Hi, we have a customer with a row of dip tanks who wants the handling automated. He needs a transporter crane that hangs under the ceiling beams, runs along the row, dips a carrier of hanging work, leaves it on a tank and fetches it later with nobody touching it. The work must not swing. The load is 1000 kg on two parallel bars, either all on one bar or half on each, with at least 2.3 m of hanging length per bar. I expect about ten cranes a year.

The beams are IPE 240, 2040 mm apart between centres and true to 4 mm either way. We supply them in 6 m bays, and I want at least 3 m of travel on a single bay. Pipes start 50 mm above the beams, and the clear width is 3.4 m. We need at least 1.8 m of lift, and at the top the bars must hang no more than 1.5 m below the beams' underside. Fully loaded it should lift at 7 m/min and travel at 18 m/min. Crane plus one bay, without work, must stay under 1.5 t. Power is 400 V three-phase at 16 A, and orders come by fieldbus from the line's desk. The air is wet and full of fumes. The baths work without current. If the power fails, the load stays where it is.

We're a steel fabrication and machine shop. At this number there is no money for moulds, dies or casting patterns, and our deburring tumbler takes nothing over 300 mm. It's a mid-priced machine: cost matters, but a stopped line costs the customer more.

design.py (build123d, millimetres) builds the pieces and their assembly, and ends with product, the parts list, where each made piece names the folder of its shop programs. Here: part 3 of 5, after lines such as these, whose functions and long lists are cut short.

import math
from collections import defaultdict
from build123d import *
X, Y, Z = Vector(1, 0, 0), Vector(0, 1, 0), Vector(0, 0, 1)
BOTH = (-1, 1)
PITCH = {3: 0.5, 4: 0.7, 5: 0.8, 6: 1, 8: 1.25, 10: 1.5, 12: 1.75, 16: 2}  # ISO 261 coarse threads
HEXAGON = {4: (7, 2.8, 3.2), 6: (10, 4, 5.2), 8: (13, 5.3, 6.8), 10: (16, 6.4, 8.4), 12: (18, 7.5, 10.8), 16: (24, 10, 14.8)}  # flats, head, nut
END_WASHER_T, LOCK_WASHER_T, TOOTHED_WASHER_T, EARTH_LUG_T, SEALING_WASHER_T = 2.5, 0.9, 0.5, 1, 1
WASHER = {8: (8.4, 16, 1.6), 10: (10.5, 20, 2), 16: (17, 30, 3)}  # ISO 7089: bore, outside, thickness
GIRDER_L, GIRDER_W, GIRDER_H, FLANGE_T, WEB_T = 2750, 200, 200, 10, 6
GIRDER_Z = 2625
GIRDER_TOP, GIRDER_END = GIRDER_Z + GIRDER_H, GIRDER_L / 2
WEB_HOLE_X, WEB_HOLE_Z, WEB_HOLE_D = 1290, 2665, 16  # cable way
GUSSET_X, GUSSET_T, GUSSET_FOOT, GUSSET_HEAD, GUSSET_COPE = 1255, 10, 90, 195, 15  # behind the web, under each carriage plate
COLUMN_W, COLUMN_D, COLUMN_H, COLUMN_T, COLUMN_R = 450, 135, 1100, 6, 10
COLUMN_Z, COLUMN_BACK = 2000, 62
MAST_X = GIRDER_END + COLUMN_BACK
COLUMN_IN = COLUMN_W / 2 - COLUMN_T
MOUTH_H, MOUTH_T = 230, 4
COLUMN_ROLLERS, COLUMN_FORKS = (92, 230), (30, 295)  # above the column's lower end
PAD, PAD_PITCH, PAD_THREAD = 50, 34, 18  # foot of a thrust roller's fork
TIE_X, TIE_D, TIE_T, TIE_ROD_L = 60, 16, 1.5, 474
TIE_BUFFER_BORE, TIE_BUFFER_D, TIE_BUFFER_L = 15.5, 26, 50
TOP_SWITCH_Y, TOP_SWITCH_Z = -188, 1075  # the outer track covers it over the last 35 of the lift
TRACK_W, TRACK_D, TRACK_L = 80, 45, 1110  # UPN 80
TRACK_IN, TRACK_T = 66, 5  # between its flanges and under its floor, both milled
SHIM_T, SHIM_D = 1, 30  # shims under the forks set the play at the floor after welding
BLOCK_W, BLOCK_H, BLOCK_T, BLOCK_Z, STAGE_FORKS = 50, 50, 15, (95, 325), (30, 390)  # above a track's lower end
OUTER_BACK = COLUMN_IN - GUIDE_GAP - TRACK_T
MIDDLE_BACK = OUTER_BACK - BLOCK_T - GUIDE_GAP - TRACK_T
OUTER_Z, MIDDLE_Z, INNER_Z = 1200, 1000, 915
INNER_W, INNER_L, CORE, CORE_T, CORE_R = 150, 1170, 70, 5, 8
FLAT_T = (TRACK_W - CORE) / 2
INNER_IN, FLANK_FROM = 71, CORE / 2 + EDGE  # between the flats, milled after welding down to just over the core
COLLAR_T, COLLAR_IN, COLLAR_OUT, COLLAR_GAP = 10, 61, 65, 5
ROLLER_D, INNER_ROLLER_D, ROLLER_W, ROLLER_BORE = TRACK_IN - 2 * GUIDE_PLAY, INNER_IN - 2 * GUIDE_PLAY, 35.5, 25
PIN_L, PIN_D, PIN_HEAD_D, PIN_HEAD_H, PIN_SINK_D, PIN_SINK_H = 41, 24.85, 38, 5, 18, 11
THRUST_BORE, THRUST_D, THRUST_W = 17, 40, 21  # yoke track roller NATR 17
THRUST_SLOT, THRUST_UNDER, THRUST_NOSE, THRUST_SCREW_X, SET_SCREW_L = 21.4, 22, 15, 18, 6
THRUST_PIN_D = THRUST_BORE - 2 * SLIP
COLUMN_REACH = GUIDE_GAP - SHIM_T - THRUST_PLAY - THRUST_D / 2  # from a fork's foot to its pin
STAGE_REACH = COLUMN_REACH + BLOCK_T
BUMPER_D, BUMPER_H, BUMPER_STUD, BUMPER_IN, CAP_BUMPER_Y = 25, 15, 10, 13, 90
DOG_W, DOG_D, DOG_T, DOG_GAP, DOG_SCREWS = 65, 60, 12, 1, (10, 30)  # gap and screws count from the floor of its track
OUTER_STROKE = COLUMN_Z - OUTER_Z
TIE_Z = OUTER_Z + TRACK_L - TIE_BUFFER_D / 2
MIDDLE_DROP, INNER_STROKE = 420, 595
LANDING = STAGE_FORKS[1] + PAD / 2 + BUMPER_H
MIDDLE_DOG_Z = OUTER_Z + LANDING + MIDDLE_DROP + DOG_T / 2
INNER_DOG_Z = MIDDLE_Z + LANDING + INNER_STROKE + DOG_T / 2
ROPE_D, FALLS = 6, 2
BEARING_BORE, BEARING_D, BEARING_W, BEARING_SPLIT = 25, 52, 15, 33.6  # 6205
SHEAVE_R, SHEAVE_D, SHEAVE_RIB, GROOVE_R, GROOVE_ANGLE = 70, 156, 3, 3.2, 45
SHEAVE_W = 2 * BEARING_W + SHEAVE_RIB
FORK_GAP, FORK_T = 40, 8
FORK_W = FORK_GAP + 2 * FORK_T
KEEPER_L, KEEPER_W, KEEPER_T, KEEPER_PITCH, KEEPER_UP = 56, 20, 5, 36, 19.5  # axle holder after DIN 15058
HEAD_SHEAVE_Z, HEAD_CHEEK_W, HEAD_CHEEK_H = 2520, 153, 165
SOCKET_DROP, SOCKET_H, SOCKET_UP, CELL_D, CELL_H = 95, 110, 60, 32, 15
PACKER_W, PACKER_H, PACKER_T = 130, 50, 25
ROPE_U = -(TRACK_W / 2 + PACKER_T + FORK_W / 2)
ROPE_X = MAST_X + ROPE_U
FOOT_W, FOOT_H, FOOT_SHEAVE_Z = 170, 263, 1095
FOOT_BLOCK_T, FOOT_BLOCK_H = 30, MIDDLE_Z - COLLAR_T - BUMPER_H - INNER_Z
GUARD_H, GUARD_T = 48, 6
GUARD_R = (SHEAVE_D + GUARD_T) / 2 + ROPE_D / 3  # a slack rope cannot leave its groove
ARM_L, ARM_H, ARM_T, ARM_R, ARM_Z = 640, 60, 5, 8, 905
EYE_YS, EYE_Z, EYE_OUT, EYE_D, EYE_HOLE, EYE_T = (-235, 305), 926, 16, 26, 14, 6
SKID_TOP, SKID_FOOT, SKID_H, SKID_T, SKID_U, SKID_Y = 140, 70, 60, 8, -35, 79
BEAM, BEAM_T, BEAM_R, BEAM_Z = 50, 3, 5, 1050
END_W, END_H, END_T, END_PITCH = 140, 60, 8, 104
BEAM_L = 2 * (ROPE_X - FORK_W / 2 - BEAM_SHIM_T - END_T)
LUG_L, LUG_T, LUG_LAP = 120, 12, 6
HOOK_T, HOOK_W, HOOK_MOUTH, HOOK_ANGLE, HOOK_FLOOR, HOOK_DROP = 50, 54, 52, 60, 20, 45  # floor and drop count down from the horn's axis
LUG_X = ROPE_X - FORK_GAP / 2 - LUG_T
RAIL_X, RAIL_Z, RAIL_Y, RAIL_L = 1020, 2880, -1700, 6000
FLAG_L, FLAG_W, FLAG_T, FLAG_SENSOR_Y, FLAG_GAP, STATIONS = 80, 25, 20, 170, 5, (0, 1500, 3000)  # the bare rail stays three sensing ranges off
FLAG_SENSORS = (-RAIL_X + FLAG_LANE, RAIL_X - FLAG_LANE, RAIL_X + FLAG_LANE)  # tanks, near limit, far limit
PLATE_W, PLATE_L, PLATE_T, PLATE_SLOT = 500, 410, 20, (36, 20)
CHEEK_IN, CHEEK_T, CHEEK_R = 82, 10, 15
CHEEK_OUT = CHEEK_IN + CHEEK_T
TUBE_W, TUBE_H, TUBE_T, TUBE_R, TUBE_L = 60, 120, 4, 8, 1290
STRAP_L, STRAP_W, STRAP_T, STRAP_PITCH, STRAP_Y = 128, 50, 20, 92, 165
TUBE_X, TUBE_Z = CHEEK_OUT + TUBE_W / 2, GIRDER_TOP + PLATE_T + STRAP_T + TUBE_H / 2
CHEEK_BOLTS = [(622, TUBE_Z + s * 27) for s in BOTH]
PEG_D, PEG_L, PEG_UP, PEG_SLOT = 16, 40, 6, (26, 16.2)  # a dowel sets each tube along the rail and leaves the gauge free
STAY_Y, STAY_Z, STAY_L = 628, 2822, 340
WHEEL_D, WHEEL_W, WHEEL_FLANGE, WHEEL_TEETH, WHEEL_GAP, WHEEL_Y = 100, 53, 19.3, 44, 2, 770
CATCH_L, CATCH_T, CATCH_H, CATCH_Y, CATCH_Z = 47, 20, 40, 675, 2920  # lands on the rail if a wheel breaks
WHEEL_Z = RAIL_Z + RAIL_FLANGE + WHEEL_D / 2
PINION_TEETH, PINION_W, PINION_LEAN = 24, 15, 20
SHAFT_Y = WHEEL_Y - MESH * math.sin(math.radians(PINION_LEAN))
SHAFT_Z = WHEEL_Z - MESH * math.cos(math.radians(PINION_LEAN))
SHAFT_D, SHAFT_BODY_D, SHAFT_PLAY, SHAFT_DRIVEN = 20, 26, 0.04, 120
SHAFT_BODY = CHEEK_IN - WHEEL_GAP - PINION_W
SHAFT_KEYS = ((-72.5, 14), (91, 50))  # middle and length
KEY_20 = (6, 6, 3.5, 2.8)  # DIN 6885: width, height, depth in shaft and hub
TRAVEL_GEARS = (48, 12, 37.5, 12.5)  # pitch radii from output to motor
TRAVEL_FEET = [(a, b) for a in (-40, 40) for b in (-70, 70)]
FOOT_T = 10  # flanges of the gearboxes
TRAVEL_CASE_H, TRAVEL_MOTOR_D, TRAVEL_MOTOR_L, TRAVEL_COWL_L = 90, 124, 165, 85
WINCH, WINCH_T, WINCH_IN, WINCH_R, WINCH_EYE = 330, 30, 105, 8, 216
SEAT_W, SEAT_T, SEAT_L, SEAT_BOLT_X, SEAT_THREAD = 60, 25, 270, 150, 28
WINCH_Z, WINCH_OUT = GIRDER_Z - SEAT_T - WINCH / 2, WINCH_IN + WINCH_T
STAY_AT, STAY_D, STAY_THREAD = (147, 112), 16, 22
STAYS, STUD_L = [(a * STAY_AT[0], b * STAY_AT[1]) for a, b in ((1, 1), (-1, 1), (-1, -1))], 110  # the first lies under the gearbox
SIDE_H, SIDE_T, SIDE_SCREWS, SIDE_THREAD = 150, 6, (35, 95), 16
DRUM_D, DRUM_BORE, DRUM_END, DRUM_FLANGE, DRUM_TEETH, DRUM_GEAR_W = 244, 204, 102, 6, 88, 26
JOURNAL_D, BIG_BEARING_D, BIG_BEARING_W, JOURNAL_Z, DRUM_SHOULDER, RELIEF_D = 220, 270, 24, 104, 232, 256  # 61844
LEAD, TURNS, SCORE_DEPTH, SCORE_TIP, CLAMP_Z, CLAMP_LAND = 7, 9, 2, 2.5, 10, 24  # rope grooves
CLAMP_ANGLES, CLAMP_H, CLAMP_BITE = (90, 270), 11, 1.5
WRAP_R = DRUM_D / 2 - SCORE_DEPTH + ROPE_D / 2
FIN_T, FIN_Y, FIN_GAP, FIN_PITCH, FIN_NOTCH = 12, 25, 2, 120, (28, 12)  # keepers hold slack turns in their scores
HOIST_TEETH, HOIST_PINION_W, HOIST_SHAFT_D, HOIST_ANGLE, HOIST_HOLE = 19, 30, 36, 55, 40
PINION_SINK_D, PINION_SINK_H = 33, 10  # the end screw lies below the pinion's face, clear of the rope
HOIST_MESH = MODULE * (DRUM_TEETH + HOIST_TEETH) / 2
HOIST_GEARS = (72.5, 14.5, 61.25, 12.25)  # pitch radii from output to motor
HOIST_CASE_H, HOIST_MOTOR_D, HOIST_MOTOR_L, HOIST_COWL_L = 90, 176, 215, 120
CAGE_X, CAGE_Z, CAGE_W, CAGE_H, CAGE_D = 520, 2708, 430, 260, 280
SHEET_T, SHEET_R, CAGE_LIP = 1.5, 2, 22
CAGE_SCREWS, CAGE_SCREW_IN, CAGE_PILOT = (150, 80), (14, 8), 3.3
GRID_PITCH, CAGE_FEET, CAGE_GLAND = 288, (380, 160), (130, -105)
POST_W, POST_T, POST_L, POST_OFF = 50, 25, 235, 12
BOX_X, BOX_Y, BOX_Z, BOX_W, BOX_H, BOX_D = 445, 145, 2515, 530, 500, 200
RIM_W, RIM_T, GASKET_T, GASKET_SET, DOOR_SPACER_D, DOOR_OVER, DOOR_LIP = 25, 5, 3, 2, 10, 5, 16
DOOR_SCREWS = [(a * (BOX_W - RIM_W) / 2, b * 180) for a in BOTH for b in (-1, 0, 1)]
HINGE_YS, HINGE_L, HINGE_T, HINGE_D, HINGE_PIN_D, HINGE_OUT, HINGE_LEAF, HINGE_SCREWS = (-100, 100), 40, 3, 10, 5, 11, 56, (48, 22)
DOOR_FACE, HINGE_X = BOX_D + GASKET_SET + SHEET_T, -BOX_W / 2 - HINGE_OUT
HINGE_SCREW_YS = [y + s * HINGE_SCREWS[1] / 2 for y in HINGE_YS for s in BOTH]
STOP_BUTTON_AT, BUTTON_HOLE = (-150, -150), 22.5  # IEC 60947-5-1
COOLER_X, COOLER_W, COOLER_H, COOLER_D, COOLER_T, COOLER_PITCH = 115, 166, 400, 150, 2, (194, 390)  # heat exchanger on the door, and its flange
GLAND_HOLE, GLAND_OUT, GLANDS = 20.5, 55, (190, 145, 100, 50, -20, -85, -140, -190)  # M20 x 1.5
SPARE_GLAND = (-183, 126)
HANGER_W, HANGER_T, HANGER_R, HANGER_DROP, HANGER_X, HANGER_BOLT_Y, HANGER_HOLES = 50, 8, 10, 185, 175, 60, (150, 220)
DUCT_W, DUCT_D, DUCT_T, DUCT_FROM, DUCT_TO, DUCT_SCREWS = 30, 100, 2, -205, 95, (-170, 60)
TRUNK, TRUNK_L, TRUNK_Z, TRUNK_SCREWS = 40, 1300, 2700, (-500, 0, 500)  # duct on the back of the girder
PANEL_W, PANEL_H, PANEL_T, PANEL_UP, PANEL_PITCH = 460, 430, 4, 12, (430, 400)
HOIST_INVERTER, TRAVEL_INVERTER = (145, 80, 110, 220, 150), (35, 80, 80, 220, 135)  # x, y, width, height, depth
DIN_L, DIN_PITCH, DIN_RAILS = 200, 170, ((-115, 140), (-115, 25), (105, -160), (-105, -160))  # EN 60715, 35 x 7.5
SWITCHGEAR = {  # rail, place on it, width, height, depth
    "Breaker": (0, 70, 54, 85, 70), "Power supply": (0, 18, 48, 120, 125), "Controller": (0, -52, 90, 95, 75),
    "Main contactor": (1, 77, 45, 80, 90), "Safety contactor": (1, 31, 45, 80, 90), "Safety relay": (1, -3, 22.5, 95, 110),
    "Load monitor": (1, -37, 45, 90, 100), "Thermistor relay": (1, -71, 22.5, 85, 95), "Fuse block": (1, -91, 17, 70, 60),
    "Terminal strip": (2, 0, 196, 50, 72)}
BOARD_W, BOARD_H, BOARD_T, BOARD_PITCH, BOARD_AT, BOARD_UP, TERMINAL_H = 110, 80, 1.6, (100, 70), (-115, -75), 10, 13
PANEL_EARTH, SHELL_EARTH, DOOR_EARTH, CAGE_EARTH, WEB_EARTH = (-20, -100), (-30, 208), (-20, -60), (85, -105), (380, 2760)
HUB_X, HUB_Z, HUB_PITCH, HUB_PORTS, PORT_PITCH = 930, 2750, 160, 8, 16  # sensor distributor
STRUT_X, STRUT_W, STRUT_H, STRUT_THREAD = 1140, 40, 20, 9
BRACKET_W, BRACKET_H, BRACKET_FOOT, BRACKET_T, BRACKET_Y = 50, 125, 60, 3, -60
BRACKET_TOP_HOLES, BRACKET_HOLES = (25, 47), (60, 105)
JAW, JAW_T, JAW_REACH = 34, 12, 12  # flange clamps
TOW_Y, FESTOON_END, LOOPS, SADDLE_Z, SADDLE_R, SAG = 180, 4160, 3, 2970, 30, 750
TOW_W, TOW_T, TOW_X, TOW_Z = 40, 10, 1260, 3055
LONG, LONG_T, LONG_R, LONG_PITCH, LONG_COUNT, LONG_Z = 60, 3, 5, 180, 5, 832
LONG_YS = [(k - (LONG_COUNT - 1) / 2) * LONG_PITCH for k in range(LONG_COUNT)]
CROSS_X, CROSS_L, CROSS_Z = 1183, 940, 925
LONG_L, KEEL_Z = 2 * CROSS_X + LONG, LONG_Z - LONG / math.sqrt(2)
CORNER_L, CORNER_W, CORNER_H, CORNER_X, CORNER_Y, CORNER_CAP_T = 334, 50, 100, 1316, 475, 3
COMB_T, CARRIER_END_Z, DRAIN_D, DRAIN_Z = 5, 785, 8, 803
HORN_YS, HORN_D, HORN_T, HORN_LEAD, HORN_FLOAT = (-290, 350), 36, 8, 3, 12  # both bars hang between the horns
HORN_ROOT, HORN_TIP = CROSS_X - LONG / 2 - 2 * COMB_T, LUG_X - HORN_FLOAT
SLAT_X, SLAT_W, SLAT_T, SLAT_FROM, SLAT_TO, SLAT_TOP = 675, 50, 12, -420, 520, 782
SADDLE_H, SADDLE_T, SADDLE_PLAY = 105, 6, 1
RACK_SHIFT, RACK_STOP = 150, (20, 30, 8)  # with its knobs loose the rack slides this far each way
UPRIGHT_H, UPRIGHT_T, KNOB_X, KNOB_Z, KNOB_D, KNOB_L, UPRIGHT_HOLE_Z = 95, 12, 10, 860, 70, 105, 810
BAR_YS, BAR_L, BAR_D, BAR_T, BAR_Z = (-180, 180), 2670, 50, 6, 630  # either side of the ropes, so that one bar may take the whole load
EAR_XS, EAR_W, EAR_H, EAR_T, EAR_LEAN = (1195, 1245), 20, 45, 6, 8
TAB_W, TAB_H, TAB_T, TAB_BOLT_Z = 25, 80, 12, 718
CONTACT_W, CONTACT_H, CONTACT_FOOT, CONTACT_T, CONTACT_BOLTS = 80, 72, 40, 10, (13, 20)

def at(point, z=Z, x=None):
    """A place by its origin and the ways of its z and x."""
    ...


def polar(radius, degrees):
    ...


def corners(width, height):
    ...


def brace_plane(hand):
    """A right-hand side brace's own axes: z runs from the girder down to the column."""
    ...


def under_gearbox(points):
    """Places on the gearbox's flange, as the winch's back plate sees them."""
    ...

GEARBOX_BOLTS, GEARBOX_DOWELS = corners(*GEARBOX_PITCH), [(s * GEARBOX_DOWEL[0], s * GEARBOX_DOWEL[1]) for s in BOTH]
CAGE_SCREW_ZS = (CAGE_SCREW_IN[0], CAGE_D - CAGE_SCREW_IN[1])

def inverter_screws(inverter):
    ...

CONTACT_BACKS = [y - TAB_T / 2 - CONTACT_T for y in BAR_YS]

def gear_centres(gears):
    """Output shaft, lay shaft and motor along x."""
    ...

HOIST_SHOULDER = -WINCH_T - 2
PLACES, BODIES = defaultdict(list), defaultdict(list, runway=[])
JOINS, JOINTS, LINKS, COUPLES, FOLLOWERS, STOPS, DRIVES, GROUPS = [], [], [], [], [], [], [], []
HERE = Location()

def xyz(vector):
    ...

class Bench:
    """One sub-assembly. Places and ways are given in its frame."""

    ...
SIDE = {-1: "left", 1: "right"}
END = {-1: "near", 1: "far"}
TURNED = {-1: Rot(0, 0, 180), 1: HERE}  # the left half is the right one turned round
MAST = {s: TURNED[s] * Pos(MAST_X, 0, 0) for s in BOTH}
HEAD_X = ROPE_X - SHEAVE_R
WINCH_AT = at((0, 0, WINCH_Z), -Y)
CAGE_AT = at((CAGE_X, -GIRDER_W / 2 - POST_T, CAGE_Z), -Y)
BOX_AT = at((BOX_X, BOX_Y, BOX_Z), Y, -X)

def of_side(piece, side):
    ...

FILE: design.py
def weld_portal():
    """MAG fillet welds throughout."""
    portal = Bench("portal", "bridge")
    lower = portal.put("Lower flange", Pos(0, 0, GIRDER_Z))
    web = portal.put("Girder web", at((0, WEB_T / 2, GIRDER_Z), -Y), weld=lower)
    upper = portal.put("Upper flange", Pos(0, 0, GIRDER_TOP - FLANGE_T), weld=web)
    for s in BOTH:
        half, mast = portal.on(TURNED[s]), portal.on(MAST[s])
        plate = portal.put("Carriage plate", Pos(s * RAIL_X, 0, GIRDER_TOP), Z, 300, weld=upper)
        portal.put("Girder gusset", at((s * GUSSET_X, 0, GIRDER_Z), X), Y, 250, weld=[lower, web, upper, plate])  # on both faces, before the column closes the end
        column = mast.put("Column", at((-COLUMN_BACK, 0, COLUMN_Z), X), X, weld=[lower, web, upper])
        mast.put("Mouth plate", at((COLUMN_D - COLUMN_BACK - MOUTH_T, 0, COLUMN_Z), X), X, weld=column)
        head = half.on(Pos(HEAD_X, SHEAVE_R, HEAD_SHEAVE_Z)).aside(f"{SIDE[s]} head fork")  # reamed on the bench, and welded in with a mandrel in its seats
        cheek = head.put("Head cheek", at(Y * (-FORK_GAP / 2), -Y), weld=[lower, column])
        guard = head.put("Rope guard", at((X + Z).normalized() * GUARD_R, Z - X, Y), Y, weld=cheek)
        head.put("Head cheek", at(Y * (FORK_W / 2), -Y), Y, weld=[lower, column, guard])
        half.take(head, -X - Z, 250)
        for piece, hand in (("Left brace", -1), ("Right brace", 1)):
            half.put(piece, brace_plane(hand).location, -X - Z, 200, weld=[lower, column])
        half.put("Winch seat", Pos((WINCH - SEAT_W) / 2, 0, GIRDER_Z - SEAT_T / 2), -Z, weld=lower)
        post = (CAGE_X + s * (CAGE_FEET[0] / 2 + POST_OFF), -(GIRDER_W + POST_T) / 2, GIRDER_TOP - POST_L / 2)
        portal.put("Resistor seat", at(post, Y * -s, X * s), -Y, 150, weld=[lower, upper])
    portal.put("Tow post", Pos(TOW_X, TOW_Y, GIRDER_TOP + PLATE_T), Z, 300, weld=plate)
    return portal


def weld_stage(stage, kind, z, back):
    collar = stage.put(f"{kind} collar", Pos(0, 0, z - COLLAR_T))
    tracks = []
    for turn in TURNED.values():
        half = stage.on(turn)
        tracks.append(half.put(f"{kind} track", Pos(0, back, z), weld=collar))
        half.row("Roller block", [at((0, back - BLOCK_T / 2, z + h), -Y) for h in BLOCK_Z], X, weld=tracks[-1])
    return collar, tracks, stage.put(f"{kind} cap", Pos(0, 0, z + TRACK_L - (COLLAR_T / 2 if kind == "Middle" else 0)), weld=tracks)


def fit_rollers(bench, piece, seat, heights, inward, opening):
    """Four rollers on the faces at y = +-seat; each comes with its pin and shim."""
    for s in BOTH:
        for z in heights:
            spot = bench.on(at((0, s * (seat - SHIM_T), z), Y * -s))
            name = f"roller {len(PLACES['Roller pin']) + 1}"
            unit = spot.aside(name + " set")
            unit.put("Roller pin")
            unit.put(piece, Pos(0, 0, (PIN_L - PIN_HEAD_H - ROLLER_W) / 2), -Z, 50, body=name)
            unit.put("Roller shim", Pos(0, 0, -SHIM_T), -Z, 20)
            bench.take(unit, [Y * (-s * inward), opening])
            spot.screws("Cap screw M10x45", [(0, 0, PIN_L - PIN_SINK_H)], Z, 60)
            spot.hinge(name, Pos(0, 0, ROLLER_W / 2))


def fit_thrust_rollers(bench, fork, reach, seat, wall, heights, inward, opening):
    """Four forks on the faces at y = +-seat. Their screws come through the wall from outside, so the slotted shims change with the mast in place."""
    for s in BOTH:
        for z in heights:
            spot = bench.on(at((0, s * (seat - SHIM_T), z), Y * -s, X * s))
            name = f"thrust roller {len(PLACES['Thrust roller']) + 1}"
            unit, axle = spot.aside(name + " set"), at((0, 0, reach), X)
            unit.put(fork)
            unit.put("Thrust roller", axle * Pos(0, 0, -THRUST_W / 2), Z, 45, body=name)
            unit.put("Thrust pin", axle, X, PAD + 5)
            unit.screws("Set screw", [(THRUST_SCREW_X, 0, reach + THRUST_PIN_D / 2 + SET_SCREW_L)], Z, 10)
            unit.put("Pad shim", Pos(0, 0, -SHIM_T), -Z, 20)
            bench.take(unit, [Y * (-s * inward), opening])
            spot.screws("Button screw M6x20", [(a, b, -SHIM_T - wall) for a, b in corners(PAD_PITCH, PAD_PITCH)], -Z, 60)
            spot.hinge(name, axle)


def fit_dogs(bench, screw, flank, floor, z, top):
    """Once the stage is nested, they come in over its top and drop down its tracks."""
    dogs = []
    for turn in TURNED.values():
        track = bench.on(turn * Pos(flank, floor, z))
        dogs.append(track.put("Stop dog", HERE, [Z * (top - z + DOG_T / 2 + 1), X * 120]))
        track.screws(screw, [(TRACK_W / 2 - flank, y, 0) for y in DOG_SCREWS], X)
    return dogs


def weld_inner_stage(side):
    inner = Bench(f"{SIDE[side]} inner stage", "beam", MAST[side])
    core = inner.put("Inner core", Pos(0, 0, INNER_Z))
    flats = [inner.on(turn).put("Inner flat", Pos((CORE + FLAT_T) / 2, 0, INNER_Z), X, weld=core) for turn in TURNED.values()]
    blocks = {s: inner.put("Foot block", Pos(0, s * (INNER_W + FOOT_BLOCK_T) / 2, INNER_Z), Y * s, weld=flats) for s in BOTH}
    packer = inner.put("Foot packer", Pos(-(TRACK_W + PACKER_T) / 2, 0, INNER_Z + PACKER_H / 2), -X, weld=flats[0])
    back = inner.put("Foot cheek", at((ROPE_U + FORK_GAP / 2, 0, INNER_Z), X), -X, weld=packer)
    arm = inner.put("Foot arm", at((ROPE_U, 0, ARM_Z + ARM_H / 2), -Y), -X, weld=back)
    guards = inner.row("Rope guard", [Pos(ROPE_U, s * (FOOT_W - GUARD_T) / 2, INNER_Z + FOOT_H - 3 - GUARD_H / 2) for s in BOTH], -X, weld=back)
    under = inner.put("Rope guard", at((ROPE_U, 0, FOOT_SHEAVE_Z - GUARD_R), Y), -X, weld=back)
    inner.put("Foot cheek", at((ROPE_U - FORK_W / 2, 0, INNER_Z), X), -X, weld=[arm, under, *guards])
    for s in BOTH:
        inner.put("Arm cap", at((ROPE_U, s * ARM_L / 2, ARM_Z + ARM_H / 2), Y * s, X * -s), Y * s, weld=arm)
    inner.put("Foot skid", at((SKID_U, side * SKID_Y, ARM_Z), -Y), -Z, weld=[arm, blocks[side]])
    inner.row("Arm eye", [at((ROPE_U + FORK_GAP / 2 + EYE_OUT, side * y, EYE_Z), -Y) for y in EYE_YS], X, weld=arm)
    for end, y in zip(BOTH, HORN_YS):
        lug = inner.put("Hook lug", at((LUG_X + LUG_T / 2 - MAST_X, side * y, CROSS_Z), X * (side * end), Y * (side * end)), -X, weld=arm)
        inner.put("Pickup hook", at((LUG_X - HOOK_T / 2 - MAST_X, side * y, CROSS_Z), X), -X, weld=lug)
    return inner


def fit_sensor(bench, face, way, gap, wall):
    """An M12 barrel that looks along the way, with a nut on each side of its wall."""
    spot = bench.on(at(face, way))
    spot.put("Proximity switch", HERE, -Z, 70)
    spot.screws("Sensor nut", [(0, 0, -gap)], Z, gap + 10)
    spot.screws("Sensor nut", [(0, 0, -gap - wall)], -Z, 60)

def fit_mast(crane, side):
    name = SIDE[side]
    column = crane.on(MAST[side])
    fit_rollers(column, "Guide roller", COLUMN_IN, [COLUMN_Z + h for h in COLUMN_ROLLERS], 55, Z * -400)
    fit_thrust_rollers(column, "Column fork", COLUMN_REACH, COLUMN_IN, COLUMN_T, [COLUMN_Z + h for h in COLUMN_FORKS], 55, Z * -400)
    for s in BOTH:
        column.screws("Dome nut M10", [(0, s * COLUMN_W / 2, COLUMN_Z + h) for h in COLUMN_ROLLERS], Y * s)
    face = TRACK_W / 2 + FLAG_GAP
    fit_sensor(column, (-face, TOP_SWITCH_Y, COLUMN_Z + TOP_SWITCH_Z), X, COLUMN_BACK - COLUMN_T - face, COLUMN_T)

    outer, middle = (Bench(f"{name} {kind} stage", f"{name} {kind} stage", MAST[side]) for kind in ("outer", "middle"))
    made = []
    for stage, kind, z, back, roller in ((outer, "Outer", OUTER_Z, OUTER_BACK, "Guide roller"), (middle, "Middle", MIDDLE_Z, MIDDLE_BACK, "Inner roller")):
        weldment = weld_stage(stage, kind, z, back)
        fit_rollers(stage, roller, back - BLOCK_T, [z + h for h in BLOCK_Z], 5, X * 120)
        fit_thrust_rollers(stage, "Stage fork", STAGE_REACH, back, TRACK_T, [z + h for h in STAGE_FORKS], 5, X * 120)
        bumpers = stage.screws("Bumper", [(0, s * (back - SHIM_T - BUMPER_IN), z + LANDING - BUMPER_H) for s in BOTH], Z)
        made.append((*weldment, bumpers))
    (outer_collar, _, outer_cap, outer_bumpers), (middle_collar, middle_tracks, _, middle_bumpers) = made
    cap_bumpers = outer.screws("Bumper", [(0, s * CAP_BUMPER_Y, OUTER_Z + TRACK_L) for s in BOTH], -Z)
    inner = weld_inner_stage(side)
    foot_bumpers = inner.screws("Bumper", [(0, s * (INNER_W + FOOT_BLOCK_T) / 2, INNER_Z + FOOT_BLOCK_H) for s in BOTH], Z)
    middle.take(inner, -Z, INNER_L)
    inner_dogs = fit_dogs(middle.on(body="beam"), "Button screw M6x16 with thread lock", INNER_IN / 2, CORE / 2, INNER_DOG_Z, INNER_Z + INNER_L)
    outer.take(middle, -Z, TRACK_L)
    middle_dogs = fit_dogs(outer.on(body=middle.body), "Button screw M6x20", TRACK_IN / 2, MIDDLE_BACK + TRACK_T, MIDDLE_DOG_Z, MIDDLE_Z + TRACK_L)
    column.take(outer, -Z, 400)

    tie = column.on(at((TIE_X, 0, TIE_Z), Y)).aside(f"{name} tie")
    sleeve = tie.put("Tie sleeve")
    buffers = [tie.put("Tie buffer", at((0, 0, s * (COLUMN_IN - TIE_BUFFER_L - 1)), Z * s), Z * s, press=sleeve) for s in BOTH]
    column.take(tie, X)
    column.screws("Tie rod", [(TIE_X, TIE_ROD_L / 2, TIE_Z)], Y, 500)
    for s in BOTH:
        column.screws("Dome nut M12", [(TIE_X, s * COLUMN_W / 2, TIE_Z)], Y * s)

    # Their weight sequences the stages: each rides on the next until its own stop takes it.
    column.slide(outer.body, outer.body, (0, 0, COLUMN_Z + MOUTH_H / 2), Z, (0, OUTER_STROKE))
    inner.slide(middle.body, middle.body, (0, 0, OUTER_Z), Z, (0, INNER_STROKE))
    FOLLOWERS.append({"joint": middle.body, "between": [middle_dogs[0], outer_bumpers[0]], "toward": -1})
    FOLLOWERS.append({"joint": outer.body, "between": [cap_bumpers[0], middle_tracks[0]], "toward": -1})
    STOPS.extend([{"joint": outer.body, "at": 0, "between": [outer_cap, buffers[0]]},
                  {"joint": outer.body, "at": OUTER_STROKE, "between": [outer_collar, of_side("Column", side)]},
                  {"joint": middle.body, "at": 0, "between": [middle_collar, foot_bumpers[0]]},
                  {"joint": middle.body, "at": INNER_STROKE, "between": [middle_bumpers[0], inner_dogs[0]]}])


def fit_bearings(hub, piece, fixed, width, spacer):
    """Two 6205 with a spacer between them, in a hub that stands on z = 0."""
    for z, way in ((0, -Z), (width - BEARING_W, Z)):
        if z:
            hub.put(spacer, Pos(0, 0, BEARING_W), Z, 60, body=fixed)
        rings = [hub.copy("Bearing outer ring", Pos(0, 0, z)), hub.copy("Bearing inner ring", Pos(0, 0, z), fixed)]
        hub.step(rings, way, 40)
        JOINS.append([rings[0], piece, "press"])


def fit_sheave(fork, name, way):
    """The fork's z runs along the pin, from the outside of its first cheek."""
    sheave = fork.on(Pos(0, 0, (FORK_W - SHEAVE_W) / 2)).aside(name + " set", name)
    fit_bearings(sheave, sheave.put("Sheave"), fork.body, SHEAVE_W, "Sheave spacer")
    sheave.put("Sheave spacer", Pos(0, 0, -SHEAVE_RIB), -Z, body=fork.body)
    sheave.put("Sheave spacer", Pos(0, 0, SHEAVE_W), Z, body=fork.body)
    fork.take(sheave, way, 600)
    fork.put("Sheave pin", HERE, Z, 80)
    fork.put("Pin keeper", Pos(0, KEEPER_UP, FORK_W), Y, 30)
    fork.screws("Bolt M6x12", [(s * KEEPER_PITCH / 2, KEEPER_UP, FORK_W + KEEPER_T) for s in BOTH], Z)
    fork.hinge(name, Pos(0, 0, FORK_W / 2))


def fit_beam_and_reeving(crane):
    beam = Bench("cross beam", "beam")
    tube = beam.put("Cross beam", at((0, 0, BEAM_Z), X))
    for s in BOTH:
        beam.put("Beam end", at((s * BEAM_L / 2, 0, BEAM_Z), X * s), X * s, weld=tube)
        beam.put("Beam shim", at((s * (BEAM_L / 2 + END_T), 0, BEAM_Z), X * s), X * s)
    crane.take(beam, -Y, 500)
    for s in BOTH:
        head, foot = crane.on(TURNED[s]), crane.on(TURNED[s], "beam")
        foot.on_washers("Bolt M8x20", 8, [(BEAM_L / 2, k * END_PITCH / 2, BEAM_Z) for k in BOTH], -X)
        fit_sheave(foot.on(at((ROPE_X + FORK_W / 2, 0, FOOT_SHEAVE_Z), -X, -Y)), f"{SIDE[s]} foot sheave", Y)
        fit_sheave(head.on(at((HEAD_X, SHEAVE_R - FORK_W / 2, HEAD_SHEAVE_Z), Y, -X)), f"{SIDE[s]} head sheave", -Y)
        anchor = head.on(Pos(ROPE_X, -SHEAVE_R, GIRDER_Z))
        socket = anchor.aside(f"{SIDE[s]} rope anchor")
        socket.put("Rope socket")
        socket.put("Nut M12", Pos(0, 0, -HEXAGON[12][2]))  # only finger-tight: it keeps the cell seated on a slack rope
        anchor.take(socket, -Z, 600)
        anchor.put("Load cell", Pos(0, 0, FLANGE_T), Z, 70)
        for k in (0, 1):  # they level the beam, and lock each other
            anchor.screws("Nut M12", [(0, 0, FLANGE_T + CELL_H + k * HEXAGON[12][2])], Z, 50)


def fit_end_screw(bench, point, way):
    """It clamps a hub or a bearing against the shoulder of its shaft."""
    end = bench.on(at(point, way))
    for piece, z in (("End washer", 0), ("Lock washer", END_WASHER_T), ("Bolt M10x20", END_WASHER_T + LOCK_WASHER_T)):
        end.screws(piece, [(0, 0, z)], Z)


def fit_gearmotor(case, kind, name, gears, motor_at, length, output_at, travel=120):
    """A bought unit: case, output, lay shaft, brake motor and fan cowl, in one step."""
    shaft, lay, rotor = (f"{name} {part}" for part in ("shaft", "lay shaft", "rotor"))
    lay_at, rear = Pos(gear_centres(gears)[1], 0, 0), motor_at * Pos(0, 0, length)
    parts = {part: case.copy(f"{kind} {part}", place, body) for part, place, body in (
        ("gearbox", HERE, None), ("output", output_at, shaft), ("lay shaft", lay_at, lay), ("stator", motor_at, None),
        ("rotor", motor_at, rotor), ("brake", rear, None), ("cowl", rear, None))}
    if kind == "Hoist":
        parts["encoder"] = case.copy("Hoist encoder", rear * Pos(0, 0, 48))
        parts["limit"] = case.copy("Geared limit switch", Pos(0, 0, HOIST_CASE_H))
    case.step(list(parts.values()), Z, travel)
    axis = X if kind == "Travel" else Y
    for joint, place in ((shaft, Pos(0, 0, 10)), (lay, lay_at * Pos(0, 0, 10)), (rotor, motor_at * Pos(0, 0, 7))):
        case.hinge(joint, place, axis)
    COUPLES.append({"follows": lay, "drive": shaft, "ratio": -gears[0] / gears[1], "between": [parts["lay shaft"], parts["output"]], "unit": True})
    COUPLES.append({"follows": rotor, "drive": lay, "ratio": -gears[2] / gears[3], "between": [parts["rotor"], parts["lay shaft"]], "unit": True})
    return [parts["stator"], parts["rotor"]]


def fit_winch(crane):
    winch = Bench("winch", "bridge", WINCH_AT)
    back = winch.put("Winch back", Pos(0, 0, -WINCH_IN))
    barrel = winch.aside("drum set", "drum")
    drum, outer_rings = barrel.put("Drum"), []
    for s in BOTH:
        place = at((0, 0, s * JOURNAL_Z), Z * s)
        outer_rings.append(barrel.copy("Drum bearing outer ring", place, "bridge"))
        inner_ring = barrel.copy("Drum bearing inner ring", place)
        barrel.step([outer_rings[-1], inner_ring], Z * s, 50)
        JOINS.append([inner_ring, drum, "press"])
    PLACES["Drum"][0] = WINCH_AT * Rot(0, 0, HOIST_ANGLE)
    for angle in CLAMP_ANGLES:
        way = Vector(polar(1, HOIST_ANGLE + angle))
        clamp = barrel.on(at(way * (DRUM_D / 2 - SCORE_DEPTH) + Z * CLAMP_Z, way, Z))
        clamp.put("Rope clamp")
        clamp.screws("Bolt M8x25", [(0, 0, CLAMP_H)], Z)
    winch.take(barrel, Z, 60)
    winch.row("Winch stay", [Pos(x, y) for x, y in STAYS], Z, 260)
    front = winch.put("Winch front", at((0, 0, WINCH_IN), -Z, -X))
    # No press force passes the balls. Medium-strength anaerobic retaining compound in the bare seats keeps the rings from creeping in the warm aluminium.
    JOINS.extend([ring, plate, "glue"] for ring, plate in zip(outer_rings, (back, front)))
    winch.screws("Cap screw M10x50", [(x, y, WINCH_OUT) for x, y in STAYS], Z, 70)
    winch.screws("Stay stud", [(*STAYS[2], STAY_THREAD - 2 - WINCH_IN - STUD_L)], -Z, 70)
    for piece, stay in zip(("Sunk screw M10x50", "Cap screw M10x50", "Lock nut M10"), STAYS):
        winch.screws(piece, [(*stay, -WINCH_OUT)], -Z, 70)
    winch.screws("Gearbox dowel", [(x, y, -WINCH_IN) for x, y in under_gearbox(GEARBOX_DOWELS)], -Z, press=back)
    winch.hinge("drum", Pos(0, 0, JOURNAL_Z + BIG_BEARING_W / 2), Y)
    COUPLES.append({"follows": "drum", "drive": "lift", "ratio": math.degrees(FALLS / WRAP_R), "cable": True})
    COUPLES.append({"follows": "hoist shaft", "drive": "drum", "ratio": -DRUM_TEETH / HOIST_TEETH, "between": ["Hoist pinion-1", drum]})

    case = winch.on(at((*polar(HOIST_MESH, HOIST_ANGLE), -WINCH_OUT), -Z, polar(-1, HOIST_ANGLE)))
    in_mesh = Rot(0, 0, 180 / HOIST_TEETH)
    motor = fit_gearmotor(case, "Hoist", "hoist", HOIST_GEARS, at((sum(HOIST_GEARS), 0, 0), -Z), HOIST_MOTOR_L, in_mesh, 380)
    winch.screws("Bolt M10x25", [(x, y, -WINCH_OUT - FOOT_T) for x, y in under_gearbox(GEARBOX_BOLTS)], -Z)
    shaft = case.on(in_mesh, "hoist shaft")
    face = HOIST_SHOULDER - HOIST_PINION_W
    shaft.put("Hoist pinion", Pos(0, 0, face), -Z, 45)
    fit_end_screw(shaft, Z * (face + PINION_SINK_H), -Z)
    # 10 N m at 2390 rpm through 25 x 88/19, on two falls, less 12 % of losses: 16.5 kN at 8 m/min
    DRIVES.append({"joint": "lift", "by": motor, "rated": 16500, "peak": 24800, "speed": 133, "brake": True})
    for turn in TURNED.values():
        side = winch.on(turn)
        guard = side.aside(f"winch side {len(PLACES['Winch side']) + 1}")
        guard.put("Winch side", at((-WINCH / 2, 0, 0), -X, Z))
        guard.put("Rope keeper", at((-WINCH / 2, FIN_Y, CLAMP_Z), Y, Z), X)
        guard.screws("Button screw M6x20", [(-WINCH / 2 - SIDE_T, FIN_Y, CLAMP_Z + s * FIN_PITCH / 2) for s in BOTH], -X)
        side.take(guard, -X)
        side.screws("Cap screw M8x20", [(-WINCH / 2 - SIDE_T, y, s * (WINCH_IN + WINCH_T / 2)) for y in SIDE_SCREWS for s in BOTH], -X)
    crane.take(winch, -Z, 400)
    crane.screws("Bolt M12x50", [(x, y, GIRDER_Z) for x, y in corners(2 * SEAT_BOLT_X, 2 * WINCH_IN + WINCH_T)], Z, 70)


def build_side_frame(carriage, rail, side):
    """A tube with a cheek and a wheel at each end."""
    inner = side != rail
    name = f"{SIDE[rail]} {'inner' if inner else 'outer'}"
    frame = carriage.aside(name + " frame")
    frame.put("Carriage tube", at((side * TUBE_X, 0, TUBE_Z), Y * -side, X * side))
    for end in BOTH:
        wheel_name, centre = f"{name} {END[end]} wheel", Vector(side * CHEEK_IN, end * WHEEL_Y, WHEEL_Z)
        station = frame.aside(wheel_name + " station")
        kind = "Outer cheek" if not inner else "Drive cheek" if end > 0 else "Inner cheek"
        cheek = station.put(kind, at(centre + X * (side * CHEEK_T / 2), X * end, Y * end))
        axle = station.on(at(centre, X * -side, (0, end * (SHAFT_Y - WHEEL_Y), SHAFT_Z - WHEEL_Z)))
        axle.put("Wheel axle", weld=cheek)  # plug weld, ground flush outside
        station.put("Catch lug", Pos(side * (CHEEK_IN - CATCH_L / 2), end * CATCH_Y, CATCH_Z), X * -side, weld=cheek)
        if not inner and end > 0:
            station.screws("Shaft bush", [(side * CHEEK_IN, SHAFT_Y, SHAFT_Z)], X * -side, press=cheek)
        hub = axle.on(Pos(0, 0, WHEEL_GAP)).aside(wheel_name + " set", wheel_name)
        wheel = hub.put("Wheel" if rail < 0 else "Floating wheel")
        fit_bearings(hub, wheel, "bridge", WHEEL_W, "Wheel spacer")
        axle.take(hub, Z, 80)
        fit_end_screw(axle, Z * (WHEEL_GAP + WHEEL_W), Z)
        axle.hinge(wheel_name, Pos(0, 0, WHEEL_GAP + BEARING_W / 2), X)
        frame.take(station, X * -side, 100)
        for piece, x in (("Washer M16", 0), ("Lock nut M16", WASHER[16][2])):
            frame.row(piece, [at((side * (CHEEK_OUT + TUBE_T + x), end * y, z), X * side) for y, z in CHEEK_BOLTS], Y * end, 60)
        frame.screws("Bolt M16x40", [(side * CHEEK_IN, end * y, z) for y, z in CHEEK_BOLTS], X * -side, 80)
    return frame, wheel, wheel_name


def fit_carriage(crane, rail):
    carriage, inward, name = crane.on(Pos(rail * RAIL_X, 0, 0)), -rail, f"{SIDE[rail]} travel"
    plate_top, tube_top = GIRDER_TOP + PLATE_T, TUBE_Z + TUBE_H / 2
    straps = corners(2 * TUBE_X, 2 * STRAP_Y)
    bolts = [(x + s * STRAP_PITCH / 2, y) for x, y in straps for s in BOTH]
    carriage.row("Strap", [Pos(s * TUBE_X, -STRAP_Y, plate_top + STRAP_T / 2) for s in BOTH], Z, 300)
    for s in BOTH:
        seat = carriage.on(Pos(s * TUBE_X, STRAP_Y, plate_top + STRAP_T / 2)).aside(f"tube seat {len(PLACES['Locating strap']) + 1}")
        strap = seat.put("Locating strap")
        seat.put("Tube dowel", Pos(0, 0, STRAP_T / 2 + PEG_UP - PEG_L), press=strap)
        carriage.take(seat, Z, 300)
    frames, pinions = {side: build_side_frame(carriage, rail, side) for side in (rail, inward)}, {}
    carriage.take(frames[rail][0], Z, 400)

    lean = math.radians(PINION_LEAN + 180 / PINION_TEETH)
    shaft_at = at((0, SHAFT_Y, SHAFT_Z), X * inward, (0, math.sin(lean), math.cos(lean)))
    shaft = carriage.on(shaft_at).aside(name + " shaft set", name + " shaft")
    spindle = shaft.put("Cross shaft")
    for (z, length), s in zip(SHAFT_KEYS, BOTH):
        shaft.put(f"Key 6x{length}", at((SHAFT_D / 2 - KEY_20[2], 0, z), X, Z), X, 50)
        pinions[s * inward] = shaft.put("Travel pinion", at((0, 0, s * SHAFT_BODY), Z * s), Z * s, press=spindle)
    carriage.take(shaft, X * inward, 100)
    carriage.take(frames[inward][0], [Z * (PEG_UP + 2), X * (inward * 150)])
    (_, wheel, hinge), (_, twin, twin_hinge) = frames[-1], frames[1]
    COUPLES.extend([{"follows": hinge, "drive": "travel", "ratio": -math.degrees(2 / WHEEL_D), "between": [wheel, of_side("Runway rail", rail)], "friction": True},
                    {"follows": shaft.body, "drive": hinge, "ratio": -WHEEL_TEETH / PINION_TEETH, "between": [pinions[-1], wheel]},
                    {"follows": twin_hinge, "drive": shaft.body, "ratio": -PINION_TEETH / WHEEL_TEETH, "between": [twin, pinions[1]]}])

    carriage.row("Strap", [Pos(x, y, tube_top + STRAP_T / 2) for x, y in straps], Z, 150)
    carriage.screws("Bolt M12x220", [(x, y, tube_top + STRAP_T) for x, y in bolts], Z, 330)
    for end in BOTH:
        from_below = [Z * -50, Y * (end * 250)]
        carriage.row("Strap", [Pos(x, y, GIRDER_TOP - STRAP_T / 2) for x, y in straps if y * end > 0], from_below)
        carriage.row("Lock nut M12", [at((x, y, GIRDER_TOP - STRAP_T), -Z) for x, y in bolts if y * end > 0], from_below)
        stay = carriage.on(at((0, end * STAY_Y, STAY_Z), X))
        carriage.row("Nut M12", [at((s * CHEEK_IN, end * STAY_Y, STAY_Z), X * -s) for s in BOTH], -Z)
        stay.screws("Gauge rod", [(0, 0, STAY_L / 2)], Z, STAY_L)
        for s in BOTH:
            stay.screws("Nut M12", [(0, 0, s * CHEEK_OUT)], Z * s, 100)

    case_at = at((inward * CHEEK_OUT, SHAFT_Y, SHAFT_Z), X * inward, Z)
    case = carriage.on(case_at)
    motor = fit_gearmotor(case, "Travel", name, TRAVEL_GEARS, Pos(sum(TRAVEL_GEARS), 0, TRAVEL_CASE_H), TRAVEL_MOTOR_L,
                          case_at.inverse() * shaft_at * Pos(0, 0, CHEEK_OUT))
    case.screws("Cap screw M8x20", [(a, b, FOOT_T) for a, b in TRAVEL_FEET], Z)
    return motor


def fit_gland(bench, points, way, piece="Gland"):
    bench.screws(piece, points, way)
    bench.row("Gland nut", [at(Vector(p) - way * SHEET_T, -way) for p in points], [way * -40, Z * BOX_D])


LUG_TOP = TOOTHED_WASHER_T + EARTH_LUG_T


def fit_earth(spot, wall=0):
    """A toothed washer bites into the metal under the lug. Thick plate is tapped; through a thin wall the screw takes a nut."""
    if wall:
        spot.screws("Button screw M4x8", [(0, 0, -wall)], -Z, 20)
    for piece, z in (("Toothed washer", 0), ("Earth lug", TOOTHED_WASHER_T), ("Nut M4" if wall else "Button screw M4x8", LUG_TOP)):
        spot.screws(piece, [(0, 0, z)], Z, BOX_D + 20)


def fit_resistor(crane):
    cage = crane.on(CAGE_AT)
    pack = cage.aside("resistor pack")
    rods, front = [s * GRID_PITCH / 2 for s in BOTH], CAGE_D - CAGE_LIP
    pack.put("Resistor back")
    fit_gland(pack, [(*CAGE_GLAND, 0)], -Z)
    fit_earth(pack.on(Pos(*CAGE_EARTH, SHEET_T)), SHEET_T)
    pack.put("Resistor grid", Pos(0, 0, SHEET_T))
    pack.screws("Grid rod", [(x, 0, CAGE_D - 10) for x in rods], Z, CAGE_D)
    pack.screws("Nut M8", [(x, 0, 0) for x in rods], -Z)
    cage.take(pack, Z, 150)
    cage.screws("Cap screw M8x20", [(x, y, SHEET_T) for x, y in corners(*CAGE_FEET)], Z, CAGE_D)
    cage.put("Resistor front", Pos(0, 0, front))
    cage.screws("Nut M8", [(x, 0, front + SHEET_T) for x in rods], Z)
    for turn, in_front in zip(TURNED.values(), ("Cage knob", "Tapping screw")):
        half = cage.on(turn)
        half.put("Resistor cage", HERE, Z, CAGE_D + 20)
        for piece, z in zip(("Tapping screw", in_front), CAGE_SCREW_ZS):
            half.screws(piece, [(s * CAGE_SCREWS[0], -CAGE_H / 2, z) for s in BOTH], -Y, 20)
        half.screws("Tapping screw", [(-CAGE_W / 2, s * CAGE_SCREWS[1], z) for s in BOTH for z in CAGE_SCREW_ZS], -X, 20)


PANEL_TOP = PANEL_UP + PANEL_T


def build_panel():
    panel = Bench("wired panel", "bridge", BOX_AT * Pos(0, 0, PANEL_TOP))
    plate = panel.put("Mounting panel", Pos(0, 0, -PANEL_T))
    posts = [(BOARD_AT[0] + a, BOARD_AT[1] + b) for a, b in corners(*BOARD_PITCH)]
    panel.row("Standoff M3", [Pos(x, y, -PANEL_T) for x, y in posts], -Z, 30, press=plate)
    panel.put("Brake board", Pos(*BOARD_AT, BOARD_UP - PANEL_T))
    panel.screws("Button screw M3x6", [(x, y, BOARD_UP - PANEL_T + BOARD_T) for x, y in posts], Z)
    rails = panel.row("DIN rail", [Pos(x, y) for x, y in DIN_RAILS])
    panel.screws("Button screw M4x8", [(x + s * DIN_PITCH / 2, y, 1) for x, y in DIN_RAILS for s in BOTH], Z)
    fit_earth(panel.on(Pos(*PANEL_EARTH)))
    for piece, inverter in (("Hoist inverter", HOIST_INVERTER), ("Travel inverter", TRAVEL_INVERTER)):
        panel.put(piece, Pos(*inverter[:2]), Z, 200)
        panel.screws("Button screw M4x8", [(x, y, 4) for x, y in inverter_screws(inverter)], Z, 170)
    for piece, (rail, x, *_) in [*SWITCHGEAR.items(), ("Terminal strip", (3, 0))]:
        panel.put(piece, Pos(DIN_RAILS[rail][0] + x, DIN_RAILS[rail][1]), Z, 170, snap=rails[rail])
    return panel


def fit_flange_clamp(bench, place, grip, screw):
    clamp = bench.on(place)
    clamp.put("Flange clamp", HERE, -Y, 60)
    clamp.screws(f"Bolt M10x{screw}", [(0, JAW_REACH, grip + screw)], Z, 50)


def fit_electrics(crane):
    crane.put("Girder duct", at((0, (WEB_T + TRUNK) / 2, TRUNK_Z), X, -Y), Y, 200)
    crane.screws("Button screw M5x8", [(x, WEB_T / 2 + DUCT_T, TRUNK_Z) for x in TRUNK_SCREWS], Y, 120)
    fit_earth(crane.on(at((WEB_EARTH[0], WEB_T / 2, WEB_EARTH[1]), Y)))
    hangers = [BOX_X + s * HANGER_X for s in BOTH]
    crane.row("Box hanger", [at((x, 0, GIRDER_TOP), X) for x in hangers], Z, 250)
    crane.screws("Bolt M10x20", [(x, HANGER_BOLT_Y, GIRDER_TOP + HANGER_T) for x in hangers], Z)
    for x in hangers:
        fit_flange_clamp(crane, Pos(x, -GIRDER_W / 2, GIRDER_TOP - FLANGE_T), FLANGE_T + HANGER_T, 35)
    crane.put("Grommet", at((WEB_HOLE_X, 0, WEB_HOLE_Z), Y), Y, 250)
    crane.put("Sensor hub", at((HUB_X, WEB_T / 2, HUB_Z), Y), Y, 150)
    crane.screws("Button screw M5x10", [(HUB_X + s * HUB_PITCH / 2, WEB_T / 2 + 4, HUB_Z) for s in BOTH], Y, 120)

    under = GIRDER_Z - STRUT_H
    crane.put("Sensor strut", at((STRUT_X, 0, GIRDER_Z - STRUT_H / 2), -Y), -Z)
    for s in BOTH:
        fit_flange_clamp(crane, at((STRUT_X, s * GIRDER_W / 2, under), Z, X * -s), STRUT_H + FLANGE_T, 20)
    flag = RAIL_Z - FLAG_T - FLAG_GAP
    for x in FLAG_SENSORS:
        fit_sensor(crane, (x, FLAG_SENSOR_Y, flag), Z, flag - GIRDER_TOP - PLATE_T, PLATE_T)
    crane.put("Sensor bracket", at((STRUT_X, BRACKET_Y, under), X), -Z, 600)
    crane.screws("Button screw M5x10", [(STRUT_X, BRACKET_Y + y, under - BRACKET_T) for y in BRACKET_TOP_HOLES], -Z)
    crane.put("Distance sensor", at((STRUT_X, BRACKET_Y + BRACKET_T, under), Y), -Z, 600)  # it aims at a reflector on the hall's end wall
    crane.screws("Button screw M5x10", [(STRUT_X + s * BRACKET_W / 4, BRACKET_Y, under - z) for z in BRACKET_HOLES for s in BOTH], -Y)

    box = crane.on(BOX_AT)
    case = box.aside("control box")  # TIG, sealed all round
    shell = case.put("Box shell")
    roof = case.put("Box roof", at((0, BOX_H / 2, 0), -Y), Y, weld=shell)
    floor = case.put("Box floor", at((0, SHEET_T - BOX_H / 2, 0), -Y), -Y, weld=shell)
    case.put("Box rim", Pos(0, 0, BOX_D - RIM_T), weld=[shell, roof, floor])
    case.row("Standoff M4", [Pos(x, y) for x, y in corners(*PANEL_PITCH)], -Z, 30, press=shell)
    fit_gland(case, [(x, -BOX_H / 2, GLAND_OUT) for x in GLANDS], -Y)
    fit_gland(case, [(SPARE_GLAND[0], -BOX_H / 2, SPARE_GLAND[1])], -Y, "Blind plug")
    case.screws("Earth lug", [(*SHELL_EARTH, 0)], -Z, 20)
    fit_earth(case.on(Pos(*SHELL_EARTH, SHEET_T)), SHEET_T + EARTH_LUG_T)
    case.put("Cable duct", at((-(BOX_W + DUCT_W) / 2, 0, DUCT_D / 2), Y), -X)
    case.screws("Tapping screw", [(-BOX_W / 2 - DUCT_T, y, DUCT_D / 2) for y in DUCT_SCREWS], -X, 50)
    box.take(case, Z, 200)
    box.screws("Bolt M8x10", [(s * HANGER_X, y, SHEET_T) for s in BOTH for y in HANGER_HOLES], Z, 150)
    box.take(build_panel(), Z, 220)
    box.screws("Button screw M4x8", [(x, y, PANEL_TOP) for x, y in corners(*PANEL_PITCH)], Z, 210)
    lid = box.aside("door")
    lid.put("Box door", at((0, 0, DOOR_FACE), -Z))
    lid.screws("Stop button", [(*STOP_BUTTON_AT, DOOR_FACE)], Z, 60)
    lid.screws("Button nut", [(*STOP_BUTTON_AT, DOOR_FACE - SHEET_T)], -Z, 60)
    fit_earth(lid.on(at((*DOOR_EARTH, DOOR_FACE - SHEET_T), -Z)), SHEET_T)
    lid.put("Heat exchanger", Pos(COOLER_X, 0, DOOR_FACE))
    lid.screws("Tapping screw", [(COOLER_X + a, b, DOOR_FACE + COOLER_T) for a, b in corners(*COOLER_PITCH)], Z, COOLER_D)
    box.put("Door gasket", Pos(0, 0, BOX_D))
    box.screws("Door spacer", [(x, y, BOX_D) for x, y in DOOR_SCREWS], Z)  # they stop the door with the foam squeezed by a third
    box.take(lid, Z, 100)
    box.screws("Sealing washer", [(x, y, DOOR_FACE) for x, y in DOOR_SCREWS], Z)
    box.screws("Button screw M5x10", [(x, y, DOOR_FACE + SEALING_WASHER_T) for x, y in DOOR_SCREWS], Z)
    for y in HINGE_YS:
        box.step([box.copy(leaf, Pos(HINGE_X, y, DOOR_FACE)) for leaf in ("Hinge box leaf", "Hinge door leaf")], -X, 100)
    box.screws("Tapping screw", [(-BOX_W / 2 - HINGE_T, y, DOOR_FACE - HINGE_SCREWS[0]) for y in HINGE_SCREW_YS], -X)
    box.screws("Tapping screw", [(HINGE_X + HINGE_SCREWS[0], y, DOOR_FACE + HINGE_T) for y in HINGE_SCREW_YS], Z)


def build_flight_bar(number, y):
    bar = Bench(f"flight bar {number}", "rack", Pos(0, y, BAR_Z))  # TIG
    tube = bar.put("Flight bar", at((0, 0, 0), X))
    bar.put("Hole strip", at((0, 0, -BAR_D / 2), -Y), -Z, weld=tube)
    bar.row("Bar tab", [at((s * SLAT_X, 0, BAR_D / 2), -Y) for s in BOTH], weld=tube)
    bar.row("Bar ear", [at((s * x, 0, BAR_D / 2), Y * (-s * k), X * (s * k)) for s in BOTH for x, k in zip(EAR_XS, BOTH)], weld=tube)
    return bar


def weld_carrier():
    """TIG. The two hanger rails are threaded on the tubes before the ends close them in."""
    carrier = Bench("carrier", "carrier")
    tubes = carrier.row("Long tube", [at((0, y, LONG_Z), X, (0, 1, 1)) for y in LONG_YS])
    for s in BOTH:
        slider = carrier.aside(f"{SIDE[s]} hanger rail", "rack")
        rail = slider.put("Hanger rail", Pos(s * SLAT_X, 0, SLAT_TOP - SLAT_T / 2))
        saddle = slider.put("Tube saddle", at((s * SLAT_X, 0, LONG_Z), X), weld=rail)
        slider.put("Rail upright", at((s * SLAT_X, SLAT_FROM + UPRIGHT_T, SLAT_TOP), -Y), -Y, weld=[rail, saddle])
        carrier.take(slider, X * s, LONG_L / 2)
        slope = (Y + Z).normalized()
        stop = carrier.put("Rack stop", at(slope * LONG / 2 + (s * (SLAT_X + RACK_SHIFT + (SADDLE_T + RACK_STOP[0]) / 2), 0, LONG_Z), slope), slope, weld=tubes[LONG_COUNT // 2])
        STOPS.append({"joint": "rack", "at": s * RACK_SHIFT, "between": [saddle, stop]})
    for s in BOTH:
        outer = carrier.put("Carrier end", at((s * (LONG_L + COMB_T) / 2, 0, LONG_Z), X), X * s, weld=tubes)
        cross = carrier.put("Cross tube", at((s * CROSS_X, 0, CROSS_Z), -Y), weld=outer)
        comb = carrier.put("Carrier comb", at((s * (CROSS_X - (LONG + COMB_T) / 2), 0, LONG_Z), X), Z, 150, weld=[cross, *tubes])
        carrier.row("Lifting horn", [at((s * HORN_ROOT, y, CROSS_Z), X * s) for y in HORN_YS], X * s, weld=[outer, comb])
        carrier.row("Tube tongue", [at((s * (LONG_L / 2 + COMB_T), y, KEEL_Z), X * s, (0, s, 1)) for y in LONG_YS], X * s, weld=outer)
        for end in BOTH:
            carrier.put("Cross cap", at((s * CROSS_X, end * CROSS_L / 2, CROSS_Z), Y * end, X * -end), Y * end, weld=cross)
            middle = Vector(s * CORNER_X, end * CORNER_Y, CROSS_Z - (LONG + CORNER_H) / 2)
            rest = carrier.put("Corner rest", at(middle, X), Y * end, weld=[cross, outer, comb])
            for k in BOTH:
                carrier.put("Corner cap", at(middle + X * (k * CORNER_L / 2), X * k, Y * k), X * k, weld=rest)
    return carrier, tubes[0]

def build_carrier():
    carrier, near_tube = weld_carrier()
    rack, under = carrier.on(body="rack"), SLAT_TOP - SLAT_T
    tip, loose = LONG_YS[0] - LONG / math.sqrt(2) + KNOB_Z - 6 - LONG_Z, {f"{SIDE[s]} knob": 360 for s in BOTH}
    for s, name in zip(BOTH, loose):  # each wedges the near tube in its eye
        point = (s * SLAT_X + KNOB_X, tip, KNOB_Z)
        knob = rack.put("Contact screw", at(point, -Y), -Y, 80, body=name)
        JOINTS.append({"name": name, "type": "screw", "on": "rack", "moves": name, "at": xyz(point), "axis": xyz(-Y), "pitch": PITCH[12], "range": [0, loose[name]]})
    carrier.slide("rack", "rack", (0, 0, LONG_Z), X, (-RACK_SHIFT, RACK_SHIFT), after=loose, holds_by=[knob, near_tube])
    for number, (piece, y, back) in enumerate(zip(("Copper hanger", "Brass hanger"), BAR_YS, CONTACT_BACKS), 1):
        rack.row(piece, [at((s * SLAT_X, back, under), -X, Y) for s in BOTH], -Z)
        rack.on_washers("Cap screw M8x25", 8, [(s * SLAT_X + k * CONTACT_BOLTS[0], back + CONTACT_BOLTS[1], under - CONTACT_T) for s in BOTH for k in BOTH], -Z, 90)
        rack.take(build_flight_bar(number, y), -Z, 100)
        rack.on_washers("Bolt M10x40", 10, [(s * SLAT_X, back, TAB_BOLT_Z) for s in BOTH], -Y, 50)
        rack.on_washers("Lock nut M10", 10, [(s * SLAT_X, y + TAB_T / 2, TAB_BOLT_Z) for s in BOTH], Y)
    return carrier
